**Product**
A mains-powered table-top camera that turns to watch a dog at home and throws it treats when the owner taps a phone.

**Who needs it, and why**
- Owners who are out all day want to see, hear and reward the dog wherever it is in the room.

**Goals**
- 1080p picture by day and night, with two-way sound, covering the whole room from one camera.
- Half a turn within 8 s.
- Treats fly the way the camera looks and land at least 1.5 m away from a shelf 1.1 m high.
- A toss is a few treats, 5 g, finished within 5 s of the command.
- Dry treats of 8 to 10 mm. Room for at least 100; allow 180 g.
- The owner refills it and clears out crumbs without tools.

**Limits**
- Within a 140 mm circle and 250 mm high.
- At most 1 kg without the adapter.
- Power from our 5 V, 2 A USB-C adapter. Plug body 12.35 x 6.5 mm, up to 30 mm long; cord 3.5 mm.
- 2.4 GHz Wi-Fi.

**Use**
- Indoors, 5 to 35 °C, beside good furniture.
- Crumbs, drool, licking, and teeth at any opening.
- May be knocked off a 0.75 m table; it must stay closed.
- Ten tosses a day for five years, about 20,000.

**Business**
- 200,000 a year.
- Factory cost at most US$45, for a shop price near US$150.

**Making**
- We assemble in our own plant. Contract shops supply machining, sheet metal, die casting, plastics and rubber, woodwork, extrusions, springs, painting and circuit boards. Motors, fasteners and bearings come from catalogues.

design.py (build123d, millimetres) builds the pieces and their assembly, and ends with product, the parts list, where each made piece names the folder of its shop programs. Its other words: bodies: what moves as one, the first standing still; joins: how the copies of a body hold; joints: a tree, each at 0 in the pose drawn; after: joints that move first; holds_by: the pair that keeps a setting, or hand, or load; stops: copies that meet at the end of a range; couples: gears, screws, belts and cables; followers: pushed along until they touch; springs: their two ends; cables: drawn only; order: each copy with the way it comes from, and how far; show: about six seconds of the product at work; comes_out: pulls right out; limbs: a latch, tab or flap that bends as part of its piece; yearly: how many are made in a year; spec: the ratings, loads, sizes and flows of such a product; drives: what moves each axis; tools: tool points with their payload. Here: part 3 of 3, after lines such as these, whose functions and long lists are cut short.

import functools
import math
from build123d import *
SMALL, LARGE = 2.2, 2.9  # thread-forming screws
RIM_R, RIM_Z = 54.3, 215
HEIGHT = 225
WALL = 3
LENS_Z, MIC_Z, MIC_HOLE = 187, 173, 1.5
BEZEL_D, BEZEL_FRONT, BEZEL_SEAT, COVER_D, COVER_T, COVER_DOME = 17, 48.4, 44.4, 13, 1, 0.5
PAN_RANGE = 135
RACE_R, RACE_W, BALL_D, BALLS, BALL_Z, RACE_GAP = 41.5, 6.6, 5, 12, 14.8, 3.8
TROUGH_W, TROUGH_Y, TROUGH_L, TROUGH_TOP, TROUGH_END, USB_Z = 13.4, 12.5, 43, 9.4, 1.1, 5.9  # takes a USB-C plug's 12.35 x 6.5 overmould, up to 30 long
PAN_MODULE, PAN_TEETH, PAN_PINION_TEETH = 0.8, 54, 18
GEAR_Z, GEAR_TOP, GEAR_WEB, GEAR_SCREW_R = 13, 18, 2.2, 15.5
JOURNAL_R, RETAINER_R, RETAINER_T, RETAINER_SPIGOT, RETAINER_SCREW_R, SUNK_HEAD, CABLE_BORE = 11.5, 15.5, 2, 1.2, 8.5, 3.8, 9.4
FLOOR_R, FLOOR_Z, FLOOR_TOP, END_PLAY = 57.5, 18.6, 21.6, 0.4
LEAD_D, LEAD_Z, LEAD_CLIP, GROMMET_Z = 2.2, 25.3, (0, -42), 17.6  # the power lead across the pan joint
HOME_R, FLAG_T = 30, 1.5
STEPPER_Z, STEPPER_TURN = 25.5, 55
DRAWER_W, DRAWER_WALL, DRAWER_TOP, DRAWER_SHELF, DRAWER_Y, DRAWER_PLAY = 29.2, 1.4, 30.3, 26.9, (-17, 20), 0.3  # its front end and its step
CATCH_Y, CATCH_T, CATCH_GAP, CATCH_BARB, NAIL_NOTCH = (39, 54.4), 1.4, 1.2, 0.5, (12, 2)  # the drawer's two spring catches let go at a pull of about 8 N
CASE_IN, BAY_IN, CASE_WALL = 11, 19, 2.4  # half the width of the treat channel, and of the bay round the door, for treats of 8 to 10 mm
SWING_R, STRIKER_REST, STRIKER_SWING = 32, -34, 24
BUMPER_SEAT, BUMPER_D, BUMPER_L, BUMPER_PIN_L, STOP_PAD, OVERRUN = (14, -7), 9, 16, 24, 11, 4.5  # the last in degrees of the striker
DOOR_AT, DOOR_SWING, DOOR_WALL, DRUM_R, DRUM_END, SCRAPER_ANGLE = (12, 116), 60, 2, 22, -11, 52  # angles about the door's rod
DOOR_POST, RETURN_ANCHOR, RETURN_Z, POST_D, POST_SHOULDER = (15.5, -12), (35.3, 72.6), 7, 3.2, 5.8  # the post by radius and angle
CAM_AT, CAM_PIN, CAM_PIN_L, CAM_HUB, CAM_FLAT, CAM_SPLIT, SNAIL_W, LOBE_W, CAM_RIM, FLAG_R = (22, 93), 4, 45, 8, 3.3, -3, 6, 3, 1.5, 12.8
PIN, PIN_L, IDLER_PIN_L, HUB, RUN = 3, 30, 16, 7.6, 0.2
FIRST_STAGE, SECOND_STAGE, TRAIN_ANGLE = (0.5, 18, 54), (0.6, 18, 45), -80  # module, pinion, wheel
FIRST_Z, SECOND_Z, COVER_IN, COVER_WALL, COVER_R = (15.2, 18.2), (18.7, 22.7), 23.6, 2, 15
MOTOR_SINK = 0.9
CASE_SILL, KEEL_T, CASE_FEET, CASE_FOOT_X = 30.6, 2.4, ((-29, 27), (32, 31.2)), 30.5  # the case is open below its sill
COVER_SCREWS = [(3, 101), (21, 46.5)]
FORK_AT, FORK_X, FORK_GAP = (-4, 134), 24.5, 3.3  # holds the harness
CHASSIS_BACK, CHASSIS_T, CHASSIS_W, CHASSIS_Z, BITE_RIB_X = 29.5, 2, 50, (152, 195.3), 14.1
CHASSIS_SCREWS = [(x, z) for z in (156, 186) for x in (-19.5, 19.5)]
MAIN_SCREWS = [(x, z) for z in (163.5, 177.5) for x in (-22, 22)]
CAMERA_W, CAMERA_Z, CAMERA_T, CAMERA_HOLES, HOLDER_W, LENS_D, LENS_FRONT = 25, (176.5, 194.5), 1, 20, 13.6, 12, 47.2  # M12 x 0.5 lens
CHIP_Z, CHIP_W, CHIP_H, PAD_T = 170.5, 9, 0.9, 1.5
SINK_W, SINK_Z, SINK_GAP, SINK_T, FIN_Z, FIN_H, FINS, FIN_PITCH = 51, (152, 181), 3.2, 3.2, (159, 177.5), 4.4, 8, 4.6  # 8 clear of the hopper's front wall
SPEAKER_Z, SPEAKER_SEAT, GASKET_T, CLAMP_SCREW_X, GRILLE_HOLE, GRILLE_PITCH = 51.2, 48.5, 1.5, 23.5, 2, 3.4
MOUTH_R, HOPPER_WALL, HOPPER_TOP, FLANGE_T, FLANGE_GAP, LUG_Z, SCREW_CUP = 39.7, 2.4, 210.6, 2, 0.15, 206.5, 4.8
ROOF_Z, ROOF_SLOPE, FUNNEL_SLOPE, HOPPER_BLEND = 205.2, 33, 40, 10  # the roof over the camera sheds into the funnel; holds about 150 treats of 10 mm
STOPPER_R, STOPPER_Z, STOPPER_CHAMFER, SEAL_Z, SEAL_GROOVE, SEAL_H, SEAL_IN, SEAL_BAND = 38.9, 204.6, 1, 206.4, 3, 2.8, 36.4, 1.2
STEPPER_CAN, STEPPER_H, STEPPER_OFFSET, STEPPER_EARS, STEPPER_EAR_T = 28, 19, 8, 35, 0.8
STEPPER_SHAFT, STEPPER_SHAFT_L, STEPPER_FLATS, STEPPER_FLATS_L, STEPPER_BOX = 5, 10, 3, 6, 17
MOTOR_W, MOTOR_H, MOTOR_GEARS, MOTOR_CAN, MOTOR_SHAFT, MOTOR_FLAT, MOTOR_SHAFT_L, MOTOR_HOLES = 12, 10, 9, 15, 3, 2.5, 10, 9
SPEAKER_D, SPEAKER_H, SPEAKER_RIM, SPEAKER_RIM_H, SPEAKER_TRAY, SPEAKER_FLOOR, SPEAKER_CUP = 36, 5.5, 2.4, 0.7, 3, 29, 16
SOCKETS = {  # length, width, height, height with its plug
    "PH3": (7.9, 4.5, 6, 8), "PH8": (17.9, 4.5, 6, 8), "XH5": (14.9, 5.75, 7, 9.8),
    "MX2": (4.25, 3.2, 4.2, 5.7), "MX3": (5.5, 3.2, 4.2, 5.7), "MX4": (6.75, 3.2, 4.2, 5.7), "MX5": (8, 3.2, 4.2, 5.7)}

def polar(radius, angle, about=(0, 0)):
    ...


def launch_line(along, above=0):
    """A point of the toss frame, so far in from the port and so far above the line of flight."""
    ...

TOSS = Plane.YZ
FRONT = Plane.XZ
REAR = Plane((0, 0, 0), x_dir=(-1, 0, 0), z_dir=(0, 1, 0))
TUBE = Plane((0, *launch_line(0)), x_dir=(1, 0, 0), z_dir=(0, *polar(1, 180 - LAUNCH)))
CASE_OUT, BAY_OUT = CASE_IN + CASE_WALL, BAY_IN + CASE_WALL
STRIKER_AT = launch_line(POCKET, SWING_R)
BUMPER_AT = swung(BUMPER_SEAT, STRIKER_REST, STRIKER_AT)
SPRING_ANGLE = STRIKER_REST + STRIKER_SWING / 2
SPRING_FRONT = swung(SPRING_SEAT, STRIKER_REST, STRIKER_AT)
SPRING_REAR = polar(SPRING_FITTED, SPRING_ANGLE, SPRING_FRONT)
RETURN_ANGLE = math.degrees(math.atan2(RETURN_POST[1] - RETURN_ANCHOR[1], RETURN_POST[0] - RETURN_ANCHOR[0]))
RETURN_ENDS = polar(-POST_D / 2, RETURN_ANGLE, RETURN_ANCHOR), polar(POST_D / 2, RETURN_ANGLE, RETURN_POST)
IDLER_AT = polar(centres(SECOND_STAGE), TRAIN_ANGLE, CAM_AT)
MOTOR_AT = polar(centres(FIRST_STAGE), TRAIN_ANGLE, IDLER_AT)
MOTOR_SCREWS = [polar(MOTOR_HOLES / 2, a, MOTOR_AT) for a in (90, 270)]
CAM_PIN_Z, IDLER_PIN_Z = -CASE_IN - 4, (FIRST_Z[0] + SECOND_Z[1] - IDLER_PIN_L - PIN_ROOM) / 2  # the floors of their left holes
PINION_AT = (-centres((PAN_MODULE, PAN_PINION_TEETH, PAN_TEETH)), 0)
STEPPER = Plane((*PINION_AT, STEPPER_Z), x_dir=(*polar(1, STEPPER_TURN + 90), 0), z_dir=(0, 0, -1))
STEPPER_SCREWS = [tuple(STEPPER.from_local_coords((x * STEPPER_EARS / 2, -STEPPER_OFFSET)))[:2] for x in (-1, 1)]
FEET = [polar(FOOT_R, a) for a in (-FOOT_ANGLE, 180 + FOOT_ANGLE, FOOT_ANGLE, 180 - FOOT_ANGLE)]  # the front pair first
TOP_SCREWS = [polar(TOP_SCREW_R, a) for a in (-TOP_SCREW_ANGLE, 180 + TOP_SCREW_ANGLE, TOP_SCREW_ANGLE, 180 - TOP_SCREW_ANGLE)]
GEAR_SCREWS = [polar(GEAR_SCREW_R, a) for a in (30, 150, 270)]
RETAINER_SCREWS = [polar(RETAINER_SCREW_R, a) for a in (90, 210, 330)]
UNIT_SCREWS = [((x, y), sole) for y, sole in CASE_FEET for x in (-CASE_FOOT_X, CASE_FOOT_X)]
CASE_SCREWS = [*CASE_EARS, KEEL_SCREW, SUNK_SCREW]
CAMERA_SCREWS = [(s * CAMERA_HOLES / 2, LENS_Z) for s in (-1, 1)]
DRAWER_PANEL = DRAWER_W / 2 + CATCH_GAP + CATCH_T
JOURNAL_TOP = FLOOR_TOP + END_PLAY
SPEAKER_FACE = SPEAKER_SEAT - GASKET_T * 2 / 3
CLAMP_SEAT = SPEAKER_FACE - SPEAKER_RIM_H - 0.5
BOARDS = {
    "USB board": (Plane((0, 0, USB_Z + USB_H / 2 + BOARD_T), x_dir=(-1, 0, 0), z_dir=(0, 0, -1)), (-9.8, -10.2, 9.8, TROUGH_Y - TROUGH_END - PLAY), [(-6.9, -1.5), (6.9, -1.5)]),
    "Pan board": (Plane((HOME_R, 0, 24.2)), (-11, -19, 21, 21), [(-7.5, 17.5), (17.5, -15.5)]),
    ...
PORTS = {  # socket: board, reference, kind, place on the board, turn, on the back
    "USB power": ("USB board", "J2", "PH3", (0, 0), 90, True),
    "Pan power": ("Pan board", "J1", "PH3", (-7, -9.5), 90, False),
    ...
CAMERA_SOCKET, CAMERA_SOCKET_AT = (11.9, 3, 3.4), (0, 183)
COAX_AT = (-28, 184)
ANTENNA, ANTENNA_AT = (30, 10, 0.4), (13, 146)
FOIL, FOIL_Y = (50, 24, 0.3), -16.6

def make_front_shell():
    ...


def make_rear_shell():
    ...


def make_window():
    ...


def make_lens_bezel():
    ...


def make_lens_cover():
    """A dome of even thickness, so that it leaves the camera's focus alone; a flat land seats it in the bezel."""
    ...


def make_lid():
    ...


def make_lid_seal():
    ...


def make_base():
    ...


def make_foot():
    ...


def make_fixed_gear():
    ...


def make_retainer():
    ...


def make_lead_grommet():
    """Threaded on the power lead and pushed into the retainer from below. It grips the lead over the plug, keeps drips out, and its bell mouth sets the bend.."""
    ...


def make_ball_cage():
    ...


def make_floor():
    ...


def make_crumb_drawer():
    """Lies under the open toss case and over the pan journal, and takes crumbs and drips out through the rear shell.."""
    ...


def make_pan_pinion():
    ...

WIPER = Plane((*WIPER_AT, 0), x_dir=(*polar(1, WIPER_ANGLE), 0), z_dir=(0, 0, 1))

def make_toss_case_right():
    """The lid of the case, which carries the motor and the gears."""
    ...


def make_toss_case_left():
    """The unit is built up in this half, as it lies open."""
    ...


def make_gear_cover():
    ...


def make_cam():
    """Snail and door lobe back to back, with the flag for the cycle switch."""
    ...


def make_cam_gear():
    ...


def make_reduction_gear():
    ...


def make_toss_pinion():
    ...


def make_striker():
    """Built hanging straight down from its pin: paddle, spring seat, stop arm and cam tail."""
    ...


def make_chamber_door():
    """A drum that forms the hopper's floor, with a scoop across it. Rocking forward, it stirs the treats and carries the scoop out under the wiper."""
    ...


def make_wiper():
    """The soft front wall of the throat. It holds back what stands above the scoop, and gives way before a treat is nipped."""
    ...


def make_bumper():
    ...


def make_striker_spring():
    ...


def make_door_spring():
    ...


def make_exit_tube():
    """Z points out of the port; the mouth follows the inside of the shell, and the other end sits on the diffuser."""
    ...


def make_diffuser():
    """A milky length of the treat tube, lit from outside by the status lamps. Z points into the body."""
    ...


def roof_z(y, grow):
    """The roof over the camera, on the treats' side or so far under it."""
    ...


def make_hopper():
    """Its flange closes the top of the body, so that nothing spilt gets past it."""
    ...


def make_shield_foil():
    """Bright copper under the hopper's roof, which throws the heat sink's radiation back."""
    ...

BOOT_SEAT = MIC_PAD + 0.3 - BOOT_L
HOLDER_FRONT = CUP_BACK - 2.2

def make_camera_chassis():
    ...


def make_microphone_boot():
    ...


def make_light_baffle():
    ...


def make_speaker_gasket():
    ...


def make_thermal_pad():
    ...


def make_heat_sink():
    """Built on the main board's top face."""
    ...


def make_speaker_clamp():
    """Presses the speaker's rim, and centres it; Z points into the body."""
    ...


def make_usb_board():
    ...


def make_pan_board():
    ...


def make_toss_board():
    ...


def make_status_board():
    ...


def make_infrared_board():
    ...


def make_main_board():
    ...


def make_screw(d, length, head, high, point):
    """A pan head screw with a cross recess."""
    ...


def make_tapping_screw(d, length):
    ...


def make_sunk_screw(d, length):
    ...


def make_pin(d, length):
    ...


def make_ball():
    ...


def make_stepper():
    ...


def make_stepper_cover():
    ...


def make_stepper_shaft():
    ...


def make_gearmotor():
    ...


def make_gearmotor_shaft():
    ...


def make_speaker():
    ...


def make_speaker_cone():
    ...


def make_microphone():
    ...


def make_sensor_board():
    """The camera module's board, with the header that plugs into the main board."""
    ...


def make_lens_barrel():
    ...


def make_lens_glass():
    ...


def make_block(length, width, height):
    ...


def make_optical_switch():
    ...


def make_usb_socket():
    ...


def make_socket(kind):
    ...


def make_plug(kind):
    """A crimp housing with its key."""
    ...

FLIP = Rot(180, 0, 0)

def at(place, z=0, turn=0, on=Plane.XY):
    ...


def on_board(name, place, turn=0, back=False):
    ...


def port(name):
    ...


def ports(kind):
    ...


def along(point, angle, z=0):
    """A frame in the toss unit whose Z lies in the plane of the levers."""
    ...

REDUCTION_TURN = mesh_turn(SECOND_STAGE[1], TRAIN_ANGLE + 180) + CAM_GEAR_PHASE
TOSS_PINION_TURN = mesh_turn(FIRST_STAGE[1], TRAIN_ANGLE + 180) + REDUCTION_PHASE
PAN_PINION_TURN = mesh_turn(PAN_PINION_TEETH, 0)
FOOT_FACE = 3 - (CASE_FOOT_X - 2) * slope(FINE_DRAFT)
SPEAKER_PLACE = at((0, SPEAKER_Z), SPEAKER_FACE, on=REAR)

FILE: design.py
FOIL_PLACE = Pos(0, FOIL_Y, roof_z(FOIL_Y, HOPPER_WALL)) * Rot(180 - ROOF_SLOPE, 0, 0)
SCREWS = {  # kind: {what it holds: places}
    (SMALL, 6.5): {
        "USB board": [on_board("USB board", hole, back=True) for hole in BOARDS["USB board"][2]],
        "Pan board": [on_board("Pan board", hole) for hole in BOARDS["Pan board"][2]],
        "Toss board": [on_board("Toss board", hole) for hole in BOARDS["Toss board"][2]],
        "Status board": [on_board("Status board", hole, back=True) for hole in BOARDS["Status board"][2]],
        "Infrared board": [on_board("Infrared board", hole) for hole in BOARDS["Infrared board"][2]],
        "Gear cover": [at(p, CASE_OUT + 6, on=TOSS) for p in COVER_SCREWS],
        "Camera": [at(p, CHASSIS_BACK - CAMERA_T, on=FRONT) * FLIP for p in CAMERA_SCREWS],
        "Chassis": [at(p, CHASSIS_BACK, on=FRONT) * FLIP for p in CHASSIS_SCREWS],
        "Speaker": [at((x, SPEAKER_Z), CLAMP_SEAT - 4, on=REAR) * FLIP for x in (-CLAMP_SCREW_X, CLAMP_SCREW_X)],
        "Hopper": [at(p, LUG_Z + FLANGE_T) for p in TOP_SCREWS]},
    (SMALL, 13): {"Heat sink": [on_board("Main board", p) * Pos(0, 0, SINK_GAP + SINK_T) for p in MAIN_SCREWS]},
    (LARGE, 6.5): {"Stepper": [at(p, STEPPER_Z + STEPPER_EAR_T) for p in STEPPER_SCREWS]},
    (LARGE, 9.5): {
        "Fixed gear": [at(p, GEAR_Z + GEAR_WEB) for p in GEAR_SCREWS],
        "Toss case": [at(p, KEEL_T, on=TOSS) for p in CASE_SCREWS],
        "Toss unit": [at(p, sole + FOOT_FACE) for p, sole in UNIT_SCREWS],
        "Shells": [at(p, FLOOR_Z) * FLIP for p in FEET]},
}


def screws_of(kind):
    screw = make_tapping_screw(*kind)
    return [place * screw for places in SCREWS[kind].values() for place in places]


def copies_at(places, piece):
    return [place * piece for place in places]


if __name__ == "__main__":
    assembly = Compound(children=[
        make_base(),  # Base-1
        *copies_at([at(p) for p in FEET], make_foot()),  # Foot
        BOARDS["USB board"][0].location * make_usb_board(),  # USB board-1
        on_board("USB board", (0, TROUGH_Y)) * make_usb_socket(),  # USB-C socket-1
        make_fixed_gear(),  # Fixed gear-1
        at((0, 0), JOURNAL_TOP) * make_retainer(),  # Retainer-1
        *copies_at([at(p, JOURNAL_TOP + RETAINER_T - 0.2) for p in RETAINER_SCREWS], make_sunk_screw(SMALL, 6.5)),  # Retainer screw
        make_lead_grommet(),  # Lead grommet-1
        at((0, 0), BALL_Z - RACE_GAP / 2) * make_ball_cage(),  # Ball cage-1
        *copies_at([at(polar(RACE_R, 360 * (k + 0.5) / BALLS), BALL_Z) for k in range(BALLS)], make_ball()),  # Ball
        make_floor(),  # Turning floor-1
        make_crumb_drawer(),  # Crumb drawer-1
        STEPPER.location * make_stepper(),  # Pan stepper-1
        STEPPER.location * make_stepper_cover(),  # Pan stepper cover-1
        at(PINION_AT, STEPPER_Z, PAN_PINION_TURN) * FLIP * make_stepper_shaft(),  # Pan stepper shaft-1
        at(PINION_AT, 0, PAN_PINION_TURN) * make_pan_pinion(),  # Pan pinion-1
        BOARDS["Pan board"][0].location * make_pan_board(),  # Pan board-1
        *copies_at([on_board(name, (0, 0), back=True) for name in ("Pan board", "Toss board")], make_optical_switch()),  # Optical switch
        TOSS.location * make_toss_case_right(),  # Toss case right-1
        TOSS.location * make_toss_case_left(),  # Toss case left-1
        TOSS.location * make_gear_cover(),  # Gear cover-1
        at(MOTOR_AT, CASE_IN + MOTOR_SINK, 90, TOSS) * make_gearmotor(),  # Toss motor-1
        at(MOTOR_AT, CASE_IN + MOTOR_SINK, TOSS_PINION_TURN, TOSS) * make_gearmotor_shaft(),  # Toss motor shaft-1
        *copies_at([at(p, CASE_OUT, on=TOSS) for p in MOTOR_SCREWS], make_screw(1.6, 3, 3.2, 1.3, 0.2)),  # Motor screw
        at(MOTOR_AT, 0, TOSS_PINION_TURN, TOSS) * make_toss_pinion(),  # Toss pinion-1
        at(IDLER_AT, 0, REDUCTION_TURN, TOSS) * make_reduction_gear(),  # Reduction gear-1

        at(IDLER_AT, IDLER_PIN_Z, on=TOSS) * make_pin(PIN, IDLER_PIN_L),  # Reduction pin-1
        at(CAM_AT, on=TOSS) * make_cam_gear(),  # Cam gear-1
        at(CAM_AT, on=TOSS) * make_cam(),  # Cam-1
        at(CAM_AT, CAM_PIN_Z, on=TOSS) * make_pin(CAM_PIN, CAM_PIN_L),  # Cam pin-1
        at(STRIKER_AT, 0, STRIKER_REST, TOSS) * make_striker(),  # Striker-1
        at(STRIKER_AT, -PIN_L / 2, on=TOSS) * make_pin(PIN, PIN_L),  # Striker pin-1
        along(SPRING_FRONT, SPRING_ANGLE) * make_striker_spring(),  # Striker spring-1
        at(BUMPER_AT, on=TOSS) * make_bumper(),  # Bumper-1
        at(BUMPER_AT, -BUMPER_PIN_L / 2, on=TOSS) * make_pin(PIN, BUMPER_PIN_L),  # Bumper pin-1
        at(DOOR_AT, on=TOSS) * make_chamber_door(),  # Chamber door-1
        at(DOOR_AT, -PIN_L / 2, on=TOSS) * make_pin(PIN, PIN_L),  # Door rod-1
        along(RETURN_ENDS[0], RETURN_ANGLE, RETURN_Z) * make_door_spring(),  # Door spring-1
        TOSS.location * WIPER.location * make_wiper(),  # Wiper-1
        TUBE.location * make_exit_tube(),  # Exit tube-1
        TUBE.location * FLIP * make_diffuser(),  # Diffuser-1
        BOARDS["Toss board"][0].location * make_toss_board(),  # Toss board-1
        BOARDS["Status board"][0].location * make_status_board(),  # Status board-1
        at(ANTENNA_AT, BAY_OUT, on=TOSS) * make_block(*ANTENNA),  # Antenna-1
        make_front_shell(),  # Front shell-1
        make_rear_shell(),  # Rear shell-1
        make_window(),  # Slot window-1
        at((0, LENS_Z), BEZEL_SEAT, on=FRONT) * make_lens_bezel(),  # Lens bezel-1
        at((0, LENS_Z), BEZEL_FRONT - COVER_T, on=FRONT) * make_lens_cover(),  # Lens cover-1
        FRONT.location * make_camera_chassis(),  # Camera chassis-1
        FRONT.location * make_sensor_board(),  # Camera sensor board-1
        at((0, LENS_Z), on=FRONT) * make_lens_barrel(),  # Camera lens-1
        at((0, LENS_Z), LENS_FRONT - 1.4, on=FRONT) * make_lens_glass(),  # Camera glass-1
        at((0, LENS_Z), HOLDER_FRONT - 0.4, on=FRONT) * make_light_baffle(),  # Light baffle-1
        at((0, MIC_Z), BOOT_SEAT, on=FRONT) * make_microphone_boot(),  # Microphone boot-1
        at((0, MIC_Z), BOOT_SEAT + 0.8, on=FRONT) * make_microphone(),  # Microphone-1
        BOARDS["Infrared board"][0].location * make_infrared_board(),  # Infrared board-1
        BOARDS["Main board"][0].location * make_main_board(),  # Main board-1
        on_board("Main board", CAMERA_SOCKET_AT, back=True) * make_block(*CAMERA_SOCKET),  # Camera socket-1
        on_board("Main board", (0, CHIP_Z)) * make_block(CHIP_W, CHIP_W, CHIP_H),  # Video processor-1
        on_board("Main board", (0, CHIP_Z)) * Pos(0, 0, CHIP_H) * make_thermal_pad(),  # Thermal pad-1
        on_board("Main board", (0, 0)) * make_heat_sink(),  # Heat sink-1
        SPEAKER_PLACE * make_speaker(),  # Speaker-1
        SPEAKER_PLACE * make_speaker_cone(),  # Speaker cone-1
        at((0, SPEAKER_Z), SPEAKER_SEAT - GASKET_T, on=REAR) * make_speaker_gasket(),  # Speaker gasket-1
        at((0, SPEAKER_Z), CLAMP_SEAT, on=REAR) * FLIP * make_speaker_clamp(),  # Speaker clamp-1
        make_hopper(),  # Hopper-1
        FOIL_PLACE * make_shield_foil(),  # Shield foil-1
        make_lid(),  # Lid-1
        at((0, 0), SEAL_Z) * make_lid_seal(),  # Lid seal-1
        *copies_at(map(port, ports("PH3")), make_socket("PH3")),  # Socket PH3
        *copies_at(map(port, ports("PH8")), make_socket("PH8")),  # Socket PH8
        *copies_at(map(port, ports("XH5")), make_socket("XH5")),  # Socket XH5
        *copies_at(map(port, ports("MX2")), make_socket("MX2")),  # Socket MX2
        *copies_at(map(port, ports("MX3")), make_socket("MX3")),  # Socket MX3
        *copies_at(map(port, ports("MX4")), make_socket("MX4")),  # Socket MX4
        *copies_at(map(port, ports("MX5")), make_socket("MX5")),  # Socket MX5
        *copies_at(map(port, ports("PH3")), make_plug("PH3")),  # Plug PH3
        *copies_at(map(port, ports("PH8")), make_plug("PH8")),  # Plug PH8
        *copies_at(map(port, ports("XH5")), make_plug("XH5")),  # Plug XH5
        *copies_at(map(port, ports("MX2")), make_plug("MX2")),  # Plug MX2
        *copies_at(map(port, ports("MX3")), make_plug("MX3")),  # Plug MX3
        *copies_at(map(port, ports("MX4")), make_plug("MX4")),  # Plug MX4
        *copies_at(map(port, ports("MX5")), make_plug("MX5")),  # Plug MX5
        *screws_of((SMALL, 6.5)),  # Screw 2.2x6.5
        *screws_of((SMALL, 13)),  # Screw 2.2x13
        *screws_of((LARGE, 6.5)),  # Screw 2.9x6.5
        *screws_of((LARGE, 9.5)),  # Screw 2.9x9.5
    ])


# ---- The product
def made(name, material, finish, **more):
    return {name: {"folder": name.lower().replace(" ", "_"), "material": material, "finish": finish, **more}}


def bought(name, what, material, finish, grams, **more):
    return {name: {"bought": what, "material": material, "finish": finish, "grams": grams, **more}}


def numbered(name, count):
    return [f"{name}-{k + 1}" for k in range(count)]


def screws(holding):
    """The copies of the screws that hold a thing."""
    kind = next(kind for kind, groups in SCREWS.items() if holding in groups)
    owners = [name for name, places in SCREWS[kind].items() for _ in places]
    return [f"Screw {kind[0]}x{kind[1]}-{k + 1}" for k, name in enumerate(owners) if name == holding]


def socket(name):
    return f"Socket {PORTS[name][2]}-{ports(PORTS[name][2]).index(name) + 1}"


def plug(name):
    return socket(name).replace("Socket", "Plug")


def facing(place):
    return tuple((place * Pos(0, 0, 1)).position - place.position)


def put(copies, way=None, travel=40):
    return {"put": [copies] if isinstance(copies, str) else copies, **({"from": way, "travel": travel} if way else {})}


def drive_in(holding, travel=20):
    return put(screws(holding), facing(next(groups[holding][0] for groups in SCREWS.values() if holding in groups)), travel)


def populate(board, *parts):
    """A board with its sockets and its other large parts, built aside."""
    steps = [put(socket(name), facing(port(name)), 15) for name, row in PORTS.items() if row[0] == board]
    return {"group": board, "steps": [put(f"{board}-1"), *steps, *[put(copy, way, 15) for copy, way in parts]]}


def plug_in(*names):
    return [put(plug(name), facing(port(name)), SOCKETS[PORTS[name][2]][2]) for name in names]


def lead(start, points, end=None, d=2, finish="white plastic", pole=0):
    """A harness from a plug, through (place, heading) pairs, to another plug or to its last point. A third entry names another body than the turning one."""
    def mouth(name, way):
        place = port(name) * Pos(pole, 0, SOCKETS[PORTS[name][2]][3])
        return ["base" if name == "USB power" else "body", tuple(place.position), [way * v for v in facing(place)]]
    through = [mouth(start, 1)] if start else []
    return {"d": d, "finish": finish, "through": through + [[*(body or ["body"]), place, heading] for place, heading, *body in points] + ([mouth(end, -1)] if end else [])}


def hinge(name, on, moves, place, axis, **more):
    return {"name": name, "type": "hinge", "on": on, "moves": moves, "at": place, "axis": axis, **more}


ABOVE, BELOW, RIGHT, LEFT, AHEAD, BEHIND = (0, 0, 1), (0, 0, -1), (1, 0, 0), (-1, 0, 0), (0, -1, 0), (0, 1, 0)
STEPPER_NAME = "small geared stepper 5 V, 1:64, can 28 mm, shaft 5 mm"
MOTOR_NAME = "micro metal gear motor N20, 6 V, 200 rpm"
CAMERA_NAME = "camera module 1080p with switched IR-cut filter, M12 lens 132 degrees, 3.3 V 0.3 W"
SPEAKER_NAME = "small loudspeaker 36 x 5.5, 8 ohm, 2 W"
SOCKET_NAMES = {"PH3": "JST PH 2.0 mm 3-way 2 A", "PH8": "JST PH 2.0 mm 8-way 2 A", "XH5": "JST XH 2.5 mm 5-way 3 A",
                **{f"MX{ways}": f"PicoBlade 1.25 mm {ways}-way 1 A" for ways in range(2, 6)}}
WHITE, DARK, INNER, GEAR_WHITE, BLACK_FOAM = "#f4f4f4 plastic", "#1e1e20 plastic", "#9aa1a8 plastic", "#ece8dc plastic", "black foam"
BASE_COPIES = ["Base-1", *numbered("Foot", 4), "USB board-1", "USB-C socket-1", socket("USB power"), plug("USB power"), "Fixed gear-1", "Retainer-1", "Lead grommet-1",
               *screws("USB board"), *screws("Fixed gear"), *numbered("Retainer screw", 3)]
BODY_COPIES = [f"{name}-1" for name in (
    "Turning floor", "Pan stepper", "Pan stepper cover", "Pan board", "Toss case right", "Toss case left", "Gear cover", "Toss motor", "Reduction pin", "Cam pin", "Striker pin",
    "Striker spring", "Bumper", "Bumper pin", "Door rod", "Door spring", "Wiper", "Exit tube", "Diffuser", "Toss board", "Status board", "Antenna", "Front shell", "Rear shell", "Slot window",
    "Lens bezel", "Lens cover", "Camera chassis", "Camera sensor board", "Camera lens", "Camera glass", "Light baffle", "Microphone boot", "Microphone", "Infrared board", "Main board",
    "Camera socket", "Video processor", "Thermal pad", "Heat sink", "Speaker", "Speaker cone", "Speaker gasket", "Speaker clamp", "Hopper", "Shield foil")]
BODY_COPIES += numbered("Optical switch", 2) + numbered("Motor screw", 2) + [copy for name in PORTS if name != "USB power" for copy in (socket(name), plug(name))]
BODY_COPIES += [copy for groups in SCREWS.values() for name in groups for copy in screws(name) if copy not in BASE_COPIES]
LEAD_BEND = 3 * LEAD_D + 0.1
CATCHES, CATCH_SWING = {"left catch": -1, "right catch": 1}, 4
TERMINAL_X = CASE_IN + MOTOR_SINK - MOTOR_GEARS - MOTOR_CAN - 3
TAG_Y, TAG_Z = SPEAKER_FACE - SPEAKER_TRAY - 1.3, SPEAKER_Z - (SPEAKER_CUP + SPEAKER_FLOOR) / 4

product = {
    "name": "Rotating pet camera with treat tosser",
    "yearly": 200000,
    "pieces": {
        **made("Front shell", "ABS", WHITE), **made("Rear shell", "ABS", WHITE), **made("Slot window", "PC", "#2b2b2d plastic"),
        **made("Lens bezel", "ABS", "#48484d plastic"), **made("Lens cover", "acrylic", "#3a3d46 clear"),
        **made("Lid", "bamboo", "#c98d45 varnish"), **made("Lid seal", "silicone", "white rubber"),
        **made("Base", "ABS", DARK), **made("Foot", "silicone", "black rubber"),
        **made("Fixed gear", "acetal (POM)", GEAR_WHITE), **made("Retainer", "acetal (POM)", GEAR_WHITE), **made("Ball cage", "acetal (POM)", GEAR_WHITE),
        **made("Turning floor", "ABS", INNER), **made("Lead grommet", "silicone", "black rubber"), **made("Crumb drawer", "ABS", WHITE), **made("Pan pinion", "PA6", DARK),
        **made("Toss case right", "PC-ABS", INNER), **made("Toss case left", "PC-ABS", INNER), **made("Gear cover", "PC-ABS", INNER),
        **made("Toss pinion", "acetal (POM)", GEAR_WHITE), **made("Reduction gear", "PA6", DARK), **made("Cam gear", "acetal (POM)", GEAR_WHITE), **made("Cam", "PA6", DARK),
        **made("Striker", "acetal (POM)", "#8d9aa6 plastic"), **made("Chamber door", "acetal (POM)", GEAR_WHITE), **made("Bumper", "silicone", "black rubber"),
        **made("Wiper", "silicone", "white rubber"),
        **made("Striker spring", "stainless steel 304", "stainless steel"), **made("Door spring", "stainless steel 304", "stainless steel"),
        **made("Exit tube", "ABS", "#c3d0da plastic"),
        **made("Diffuser", "PC", "#6aa5cc plastic"),
        **made("Hopper", "ABS", WHITE), **made("Shield foil", "copper", "copper"), **made("Camera chassis", "ABS", DARK),
        **made("Light baffle", "foam", BLACK_FOAM), **made("Microphone boot", "silicone", "black rubber"),
        **made("Thermal pad", "silicone", "grey rubber"), **made("Heat sink", "aluminium A380", "aluminium"),
        **made("Speaker gasket", "foam", BLACK_FOAM), **made("Speaker clamp", "ABS", INNER),
        **{name: entry for board in BOARDS for name, entry in made(board, "FR4", "green").items()},
        **bought("Pan stepper", STEPPER_NAME, "zinc steel", "zinc steel", 39.5), **bought("Pan stepper cover", STEPPER_NAME, "abs", "blue plastic", 1),
        **bought("Pan stepper shaft", STEPPER_NAME, "steel", "steel", 2), **bought("Toss motor shaft", MOTOR_NAME, "steel", "steel", 1.5),
        **bought("Toss motor", MOTOR_NAME, "steel", "zinc steel", 8.5,
                 threads=[{"male": False, "d": 1.6, "pitch": 0.35, "from": [x, 0, 0], "to": [x, 0, -1.5]} for x in (-MOTOR_HOLES / 2, MOTOR_HOLES / 2)]),
        **bought("Camera sensor board", CAMERA_NAME, "FR4", "green", 2), **bought("Camera lens", CAMERA_NAME, "plastic", "black plastic", 5),
        **bought("Camera glass", CAMERA_NAME, "glass", "#1a2230 plastic", 0.1),
        **bought("Speaker", SPEAKER_NAME, "zinc steel", "zinc steel", 8.7), **bought("Speaker cone", SPEAKER_NAME, "polyester film", "black", 0.3, flexible=True),
        **bought("Microphone", "omnidirectional microphone 6 mm, 2 V, with two leads", "aluminium", "aluminium", 0.2),
        **bought("Antenna", "adhesive flexible antenna 2.4 GHz, 30 x 10, with U.FL lead", "polyimide", "black plastic", 0.5),
        **bought("Video processor", "video processor chip with memory in the package, QFN-64, 3.3 V, 1.8 V and 0.9 V, 1 W", "epoxy", "black plastic", 0.2),
        **bought("Optical switch", "slotted optical switch ITR9608, 5 mm slot", "plastic", "black plastic", 0.8),
        **bought("USB-C socket", "USB-C receptacle, 6 pins, 5 V 3 A", "stainless steel", "stainless steel", 0.7),
        **bought("Camera socket", "board-to-board socket 2 x 9, 1.27 mm", "plastic", "black plastic", 0.3),
        **{name: entry for kind, what in SOCKET_NAMES.items() for part, words in (("Socket", "board socket"), ("Plug", "keyed crimp plug"))
           for name, entry in bought(f"{part} {kind}", f"{words} {what}", "PA6", GEAR_WHITE, round(math.prod(SOCKETS[kind][:3]) / 1000, 2)).items()},
        "Ball": {"bought": f"BALL {BALL_D}"}, "Motor screw": {"bought": "ISO7045 M1.6x3"},  # set with thread lock
        **bought("Retainer screw", "countersunk tapping screw ISO 7050 ST2.2 x 6.5", "steel", "zinc steel", 0.2,
                 threads=[{"male": True, "d": SMALL, "pitch": -0.8, "from": [0, 0, -1], "to": [0, 0, -6.5]}]),
        "Reduction pin": {"bought": f"ISO2338 {PIN}x{IDLER_PIN_L}"},
        **{name: {"bought": f"ISO2338 {d}x{length}", "finish": "stainless steel"}
           for name, d, length in (("Cam pin", CAM_PIN, CAM_PIN_L), ("Bumper pin", PIN, BUMPER_PIN_L), ("Striker pin", PIN, PIN_L), ("Door rod", PIN, PIN_L))},
        **{f"Screw {d}x{length}": {"bought": f"TAPPING {d}x{length}"} for d, length in SCREWS},
    },
    "bodies": {
        "base": BASE_COPIES, "body": BODY_COPIES, "cage": ["Ball cage-1", *numbered("Ball", BALLS)], "pan pinion": ["Pan pinion-1", "Pan stepper shaft-1"],
        "cam": ["Cam-1", "Cam gear-1"], "reduction": ["Reduction gear-1"], "toss pinion": ["Toss pinion-1", "Toss motor shaft-1"],
        "striker": ["Striker-1"], "door": ["Chamber door-1"], "drawer": ["Crumb drawer-1"], "lid": ["Lid-1", "Lid seal-1"]},
    "joins": [
        *[[foot, "Base-1", "press"] for foot in numbered("Foot", 4)],
        *[[socket(name), f"{row[0]}-1", "solder"] for name, row in PORTS.items()], *[[plug(name), socket(name), "press"] for name in PORTS],
        ["USB-C socket-1", "USB board-1", "solder"], ["Optical switch-1", "Pan board-1", "solder"], ["Optical switch-2", "Toss board-1", "solder"],
        ["Camera socket-1", "Main board-1", "solder"], ["Video processor-1", "Main board-1", "solder"],
        ["Pan pinion-1", "Pan stepper shaft-1", "press"], ["Toss pinion-1", "Toss motor shaft-1", "press"],
        ["Bumper-1", "Bumper pin-1", "press"], ["Lead grommet-1", "Retainer-1", "press"],
        ["Exit tube-1", "Diffuser-1", "glue"], ["Rear shell-1", "Front shell-1", "snap"], ["Lens bezel-1", "Slot window-1", "glue"], ["Lens cover-1", "Lens bezel-1", "glue"],
        ["Microphone boot-1", "Camera chassis-1", "press"], ["Microphone-1", "Microphone boot-1", "press"],
        ["Slot window-1", "Front shell-1", "glue"], ["Antenna-1", "Toss case right-1", "glue"], ["Shield foil-1", "Hopper-1", "glue"]],  # these three by adhesive tape
    "joints": [
        hinge("pan", "base", "body", (0, 0, FLOOR_Z), ABOVE, range=[-PAN_RANGE, PAN_RANGE]),
        hinge("cage", "base", "cage", (0, 0, BALL_Z), ABOVE),  # the balls roll in their pockets and take the cage round by half the pan angle
        hinge("pan pinion", "body", "pan pinion", (*PINION_AT, STEPPER_Z), ABOVE),
        hinge("toss", "body", "cam", (0, *CAM_AT), LEFT),
        hinge("reduction", "body", "reduction", (FIRST_Z[1], *IDLER_AT), LEFT),
        hinge("toss pinion", "body", "toss pinion", (CASE_IN, *MOTOR_AT), LEFT),
        hinge("striker", "body", "striker", (0, *STRIKER_AT), RIGHT, range=[0, STRIKER_SWING + 1]),
        hinge("door", "body", "door", (0, *DOOR_AT), RIGHT, range=[-1, DOOR_SWING + 1]),
        {"name": "drawer", "type": "slide", "on": "body", "moves": "drawer", "at": (0, CATCH_Y[0], FLOOR_TOP), "axis": BEHIND, "range": [0, 80], "comes_out": True,
         "holds_by": ["Crumb drawer-1", "Rear shell-1"], "after": {name: CATCH_SWING for name in CATCHES}},
        {"name": "lid", "type": "slide", "on": "body", "moves": "lid", "at": (0, 0, RIM_Z), "axis": ABOVE, "range": [0, 30], "comes_out": True, "holds_by": ["Lid seal-1", "Hopper-1"]}],
    "limbs": [{"name": name, "of": "Crumb drawer-1", "box": list(zip(sorted((side * (DRAWER_W / 2 + 0.3), side * (DRAWER_PANEL + 2))), (CATCH_Y[0] + 2.5, CATCH_Y[1] + 0.3), (FLOOR_TOP - 1, DRAWER_TOP))),
               "at": (side * (DRAWER_PANEL - CATCH_T / 2), CATCH_Y[0] + 2.5, FLOOR_TOP), "axis": (0, 0, side), "range": [0, CATCH_SWING]} for name, side in CATCHES.items()],
    "stops": [{"joint": "pan", "at": end, "between": ["Turning floor-1", "Base-1"]} for end in (-PAN_RANGE, PAN_RANGE)]
    + [{"joint": "striker", "at": 0, "between": ["Striker-1", "Bumper-1"]}, {"joint": "lid", "at": 0, "between": ["Lid-1", "Rear shell-1"]},
       {"joint": "drawer", "at": 0, "between": ["Crumb drawer-1", "Turning floor-1"]}],
    "couples": [
        {"follows": "pan pinion", "drive": "pan", "ratio": PAN_TEETH / PAN_PINION_TEETH, "between": ["Pan pinion-1", "Fixed gear-1"]},
        {"follows": "reduction", "drive": "toss", "ratio": -SECOND_STAGE[2] / SECOND_STAGE[1], "between": ["Reduction gear-1", "Cam gear-1"]},
        {"follows": "toss pinion", "drive": "reduction", "ratio": -FIRST_STAGE[2] / FIRST_STAGE[1], "between": ["Toss pinion-1", "Reduction gear-1"]}],
    "followers": [{"joint": "striker", "between": ["Striker-1", "Cam-1"], "toward": -1}, {"joint": "door", "between": ["Chamber door-1", "Cam-1"], "toward": -1}],
    "springs": [
        {"copy": "Striker spring-1", "from": ["striker", (0, *SPRING_FRONT)], "to": ["body", (0, *SPRING_REAR)]},
        {"copy": "Door spring-1", "from": ["body", (RETURN_Z, *RETURN_ENDS[0])], "to": ["door", (RETURN_Z, *RETURN_ENDS[1])]}],
    # Pan: 0.034 N m x 3 x 0.9, 15 rpm / 3. Toss: 0.015 N m steady and 0.033 N m at the driver's 0.25 A limit, x 7.5 x 0.85; 167 rpm / 7.5 unloaded, so about 3 s a toss.
    "drives": [{"joint": "pan", "by": ["Pan stepper-1", "Pan stepper shaft-1"], "rated": 0.09, "peak": 0.09, "speed": 30},
               {"joint": "toss", "by": ["Toss motor-1", "Toss motor shaft-1"], "rated": 0.095, "peak": 0.21, "speed": 133}],
    "tools": [{"on": "Hopper-1", "at": (0, 16, 180), "payload_kg": 0.18}, {"on": "Exit tube-1", "at": (0, *launch_line(WALL)), "payload_kg": 0.005}],
    # Rails: 5 V 2 A from the USB-C adapter, through a 2 A resettable fuse on the USB board. On the main board, step-down converters give 3.3 V 0.7 A and
    # 0.9 V 0.7 A for the processor's core, and a regulator 1.8 V 0.1 A for its memory.
    # Power lead (5 V and ground in 24 AWG, 1.7 A at most, and the pairing switch's line): from the USB board through the grommet, then 46 mm free to twist,
    # straight ahead under the drawer and the toss case's keel, then through the floor's clip and over the case's foot to the pan board. Its cores are fine-stranded and silicone-covered.
    # Pan stepper (5 V 0.2 A): four low-side switches on the pan board, by its own five leads. The home switch is soldered to that board.
    # Trunk (8 cores): 5 V and ground up to the main board, four step lines down, the home and pairing signals up.
    # Toss motor (5 V, 0.35 A stalled): DRV8848 on the toss board, limited to 0.25 A, by two leads. The cycle switch is soldered to that board.
    # Toss lead (5 cores): 5 V, ground, two direction lines, the cycle signal. Status lead (5 cores): 5 V, three lamp lines and ground.
    # Infrared board (5 V 0.25 A), microphone and speaker (PAM8302 amplifier): two cores each from the main board, in plugs of 3, 2 and 4 ways, so that none fits another's socket.
    # The camera plugs straight into the main board; the same socket carries the two lines from a DRV8837 to the coil of its day and night filter.
    # There is no stop button or brake: the processor's watchdog drops both drivers' inputs. A toss that takes 10 s is reversed until the cycle switch sees the cam's flag.
    "cables": [
        lead("USB power", [((0, 0, LEAD_Z - LEAD_BEND), ABOVE, "base"), ((0, -LEAD_BEND, LEAD_Z), AHEAD), ((*LEAD_CLIP, LEAD_Z), AHEAD),
                           ((8, -50, 27), (1, 0, 0.3)), ((17, -41, 32), (0.3, 1, 0.5)), ((23, -17.5, 42), BEHIND)], "Pan power", LEAD_D, "red plastic"),
        *[lead(None, [(tuple(STEPPER.from_local_coords((0, -STEPPER_OFFSET - STEPPER_BOX, 4 - STEPPER_H - k))), tuple(-STEPPER.y_dir)), ((-40, -31.5, 40 + k), (0.85, -0.5, 0)),
                      ((0, -48, 37 + k), RIGHT), ((28 + k, -36 - k, 41 + k / 2), (0.5, 0.8, 0.3)), ((HOME_R + 4.5 + 2 * k, -20, 42.5), BEHIND)], "Pan stepper", 0.9, f"{colour} plastic", 2.5 * k)
          for k, colour in enumerate(("blue", "pink", "yellow", "orange", "red"), -2)],
        lead("Pan trunk", [((41, 2, 62), (-0.2, -0.1, 1)), ((31, -3, 105), (-0.25, 0, 1)), ((FORK_X + 1, *FORK_AT), ABOVE), ((27, -3.8, 143), (0.2, 0, 1))], "Main trunk", 3.2, "black plastic"),
        lead("Main toss", [((-27.5, -7, 146), (0.1, 0.3, -1)), ((-FORK_X - 1, *FORK_AT), (0, 0.1, -1)), ((-33, 9, 111), (-0.1, 0.4, -1))], "Toss control", 2.2),
        lead("Main status", [((32, -10, 162), (0.3, 0, -1)), ((33, -14, 135), (0, -0.2, -1)), ((33, -28.5, 81.5), (0, -0.2, -1))], "Status control", 2),
        lead("Main infrared", [((-26.1, -12.6, 142.2), BELOW), ((-25, -18, 138), AHEAD), ((-19, -26, 140.5), (1, -0.2, 0.4)), ((-1, -24.6, 152.5), (0.3, 0, 1))], "Infrared supply", 1.2),
        *[lead("Toss motor", [((-30 - pole, MOTOR_AT[0] - 2, 69), (0, 0.3, -1)), ((TERMINAL_X, MOTOR_AT[0], MOTOR_AT[1] - 4 * pole), RIGHT)], None, 1, finish, 0.6 * pole)
          for pole, finish in ((-1, "red plastic"), (1, "black plastic"))],
        *[lead("Main microphone", [((-31.3, -13.6, 170 + 0.6 * pole), LEFT), ((-34, -18, 170 + 0.6 * pole), AHEAD), ((-29, -26, 170 + 0.6 * pole), (1, -0.3, 0)), ((-10, -26, 171 + pole / 2), (1, 0, 0.1)),
                                   ((1.1 * pole, -30, MIC_Z), AHEAD), ((1.1 * pole, -BOOT_SEAT - 0.6, MIC_Z), AHEAD)], None, 0.8, finish, 0.6 * pole)
          for pole, finish in ((-1, "red plastic"), (1, "black plastic"))],
        *[lead("Main speaker", [((-32 - pole / 2, -10, 157), (-0.3, 0.3, -1)), ((-39 - pole / 2, 16, 100), (0, 0.4, -1)), ((-28, 35, 55 + pole), (0.6, 0.3, -1)), ((-10, 39.5, TAG_Z + pole), RIGHT),
                                ((1.6 * pole, TAG_Y, TAG_Z), (0.6, 1, 0))], None, 1, finish, 0.6 * pole) for pole, finish in ((-1, "red plastic"), (1, "black plastic"))],
        lead(None, [(tuple(on_board("Main board", COAX_AT).position + Vector(0, 1.4, 0)), BEHIND), ((33, -12, 177), (0.3, 0.5, -1)), ((28, 2, 162), (-0.4, 0.6, -1)),
                    ((BAY_OUT + 1, 6, ANTENNA_AT[1] + 3), (-0.2, 0, -1))], None, 1.1, "grey plastic")],
    "order": [
        put("Base-1"),
        populate("USB board", ("USB-C socket-1", BELOW)), {"put": ["@USB board"], "path": [(0, -TROUGH_END - RUN, 0), (0, 0, 30)]}, drive_in("USB board"), *plug_in("USB power"),
        put("Fixed gear-1", ABOVE), drive_in("Fixed gear"), put("Ball cage-1", ABOVE), put(numbered("Ball", BALLS), ABOVE),
        populate("Pan board", ("Optical switch-1", BELOW)),
        {"group": "floor", "steps": [
            put("Turning floor-1"), put(["Pan stepper-1", "Pan stepper cover-1", "Pan stepper shaft-1"], ABOVE), drive_in("Stepper", 30), put("Pan pinion-1", BELOW),
            put("@Pan board", ABOVE), drive_in("Pan board"), *plug_in("Pan stepper")]},
        put("@floor", ABOVE), {"group": "retainer", "steps": [put("Retainer-1"), put("Lead grommet-1", BELOW, 15)]}, put("@retainer", ABOVE), put(numbered("Retainer screw", 3), ABOVE, 20),
        *plug_in("Pan trunk"),
        populate("Toss board", ("Optical switch-2", RIGHT)), populate("Status board"), {"group": "tube", "steps": [put("Diffuser-1"), put("Exit tube-1", tuple(TUBE.z_dir))]},
        {"group": "right half", "steps": [put("Toss case right-1"), put(["Toss motor-1", "Toss motor shaft-1"], LEFT, 50), put(numbered("Motor screw", 2), RIGHT, 15)]},
        {"group": "toss unit", "steps": [  # the left half lies open; the cam is on its pin before either spring goes in, and both posts of the door spring are in view
            put("Toss case left-1"), put(["Striker pin-1", "Door rod-1", "Bumper pin-1", "Cam pin-1"], RIGHT, 50), put("Bumper-1", RIGHT), put("@tube", RIGHT), put("Wiper-1", RIGHT),
            put("Chamber door-1", RIGHT), put("Cam-1", RIGHT, 60), put("Striker-1", RIGHT), put("Striker spring-1", RIGHT), put("Door spring-1", RIGHT),
            put("@right half", RIGHT, 60), drive_in("Toss case"), put("Toss pinion-1", RIGHT), put("Reduction pin-1", RIGHT),
            put("Reduction gear-1", RIGHT), put("Cam gear-1", RIGHT), put("Gear cover-1", RIGHT), drive_in("Gear cover"), put("Antenna-1", RIGHT),
            put("@Toss board", LEFT), drive_in("Toss board"), put("@Status board", RIGHT), drive_in("Status board"), *plug_in("Toss motor", "Toss control", "Status control")]},
        put("@toss unit", ABOVE, 60), drive_in("Toss unit", 140), {"put": [plug("Pan power")], "path": [(0, 0, 10), (0, -50, 0)]},  # the power lead comes back over the case's foot
        populate("Infrared board"), populate("Main board", ("Video processor-1", BEHIND), ("Camera socket-1", AHEAD)),
        {"group": "boot", "steps": [put("Microphone boot-1"), put("Microphone-1", BEHIND, 10)]},
        {"group": "camera", "steps": [
            put("Camera chassis-1"), put(["Camera sensor board-1", "Camera lens-1", "Camera glass-1"], BEHIND), drive_in("Camera"), put("Light baffle-1", AHEAD),
            put("@boot", AHEAD), put("@Infrared board", AHEAD), drive_in("Infrared board"), *plug_in("Infrared supply")]},
        {"group": "window", "steps": [put("Slot window-1"), put("Lens bezel-1", AHEAD), put("Lens cover-1", AHEAD)]},
        {"group": "front", "steps": [
            put("Front shell-1"), put("@window", BEHIND, 60), put("@camera", BEHIND, 60), drive_in("Chassis"), put("@Main board", BEHIND), put("Thermal pad-1", BEHIND),
            put("Heat sink-1", BEHIND), drive_in("Heat sink"), *plug_in(*[name for name, row in PORTS.items() if row[0] == "Main board"])]},
        put("@front", AHEAD, 80),
        {"group": "rear", "steps": [put("Rear shell-1"), put("Speaker gasket-1", AHEAD, 60), put(["Speaker-1", "Speaker cone-1"], AHEAD, 60), put("Speaker clamp-1", AHEAD, 60), drive_in("Speaker")]},
        put("@rear", BEHIND, 80), drive_in("Shells", 30),
        {"group": "hopper", "steps": [put("Hopper-1"), put("Shield foil-1", facing(FOIL_PLACE), 50)]}, put("@hopper", ABOVE, 80), drive_in("Hopper"), put(numbered("Foot", 4), BELOW, 15),
        put("Crumb drawer-1", BEHIND, 85),
        {"group": "lid", "steps": [put("Lid-1"), put("Lid seal-1", BELOW, 15)]}, put("@lid", ABOVE)],  # the seal is stretched over the stopper
    "show": [{"light": True, "seconds": 0.4}, {"move": {"pan": -70}, "seconds": 1}, {"move": {"toss": 360}, "seconds": 1.6, "steady": True}, {"move": {"pan": 70}, "seconds": 1.8},
             {"move": {"toss": 720}, "seconds": 1.6, "steady": True}, {"move": {"pan": 0}, "seconds": 1}],
    "spec": {"size": [139, 125, HEIGHT], "grams": 860, "volts": 5, "watts": 10},
}
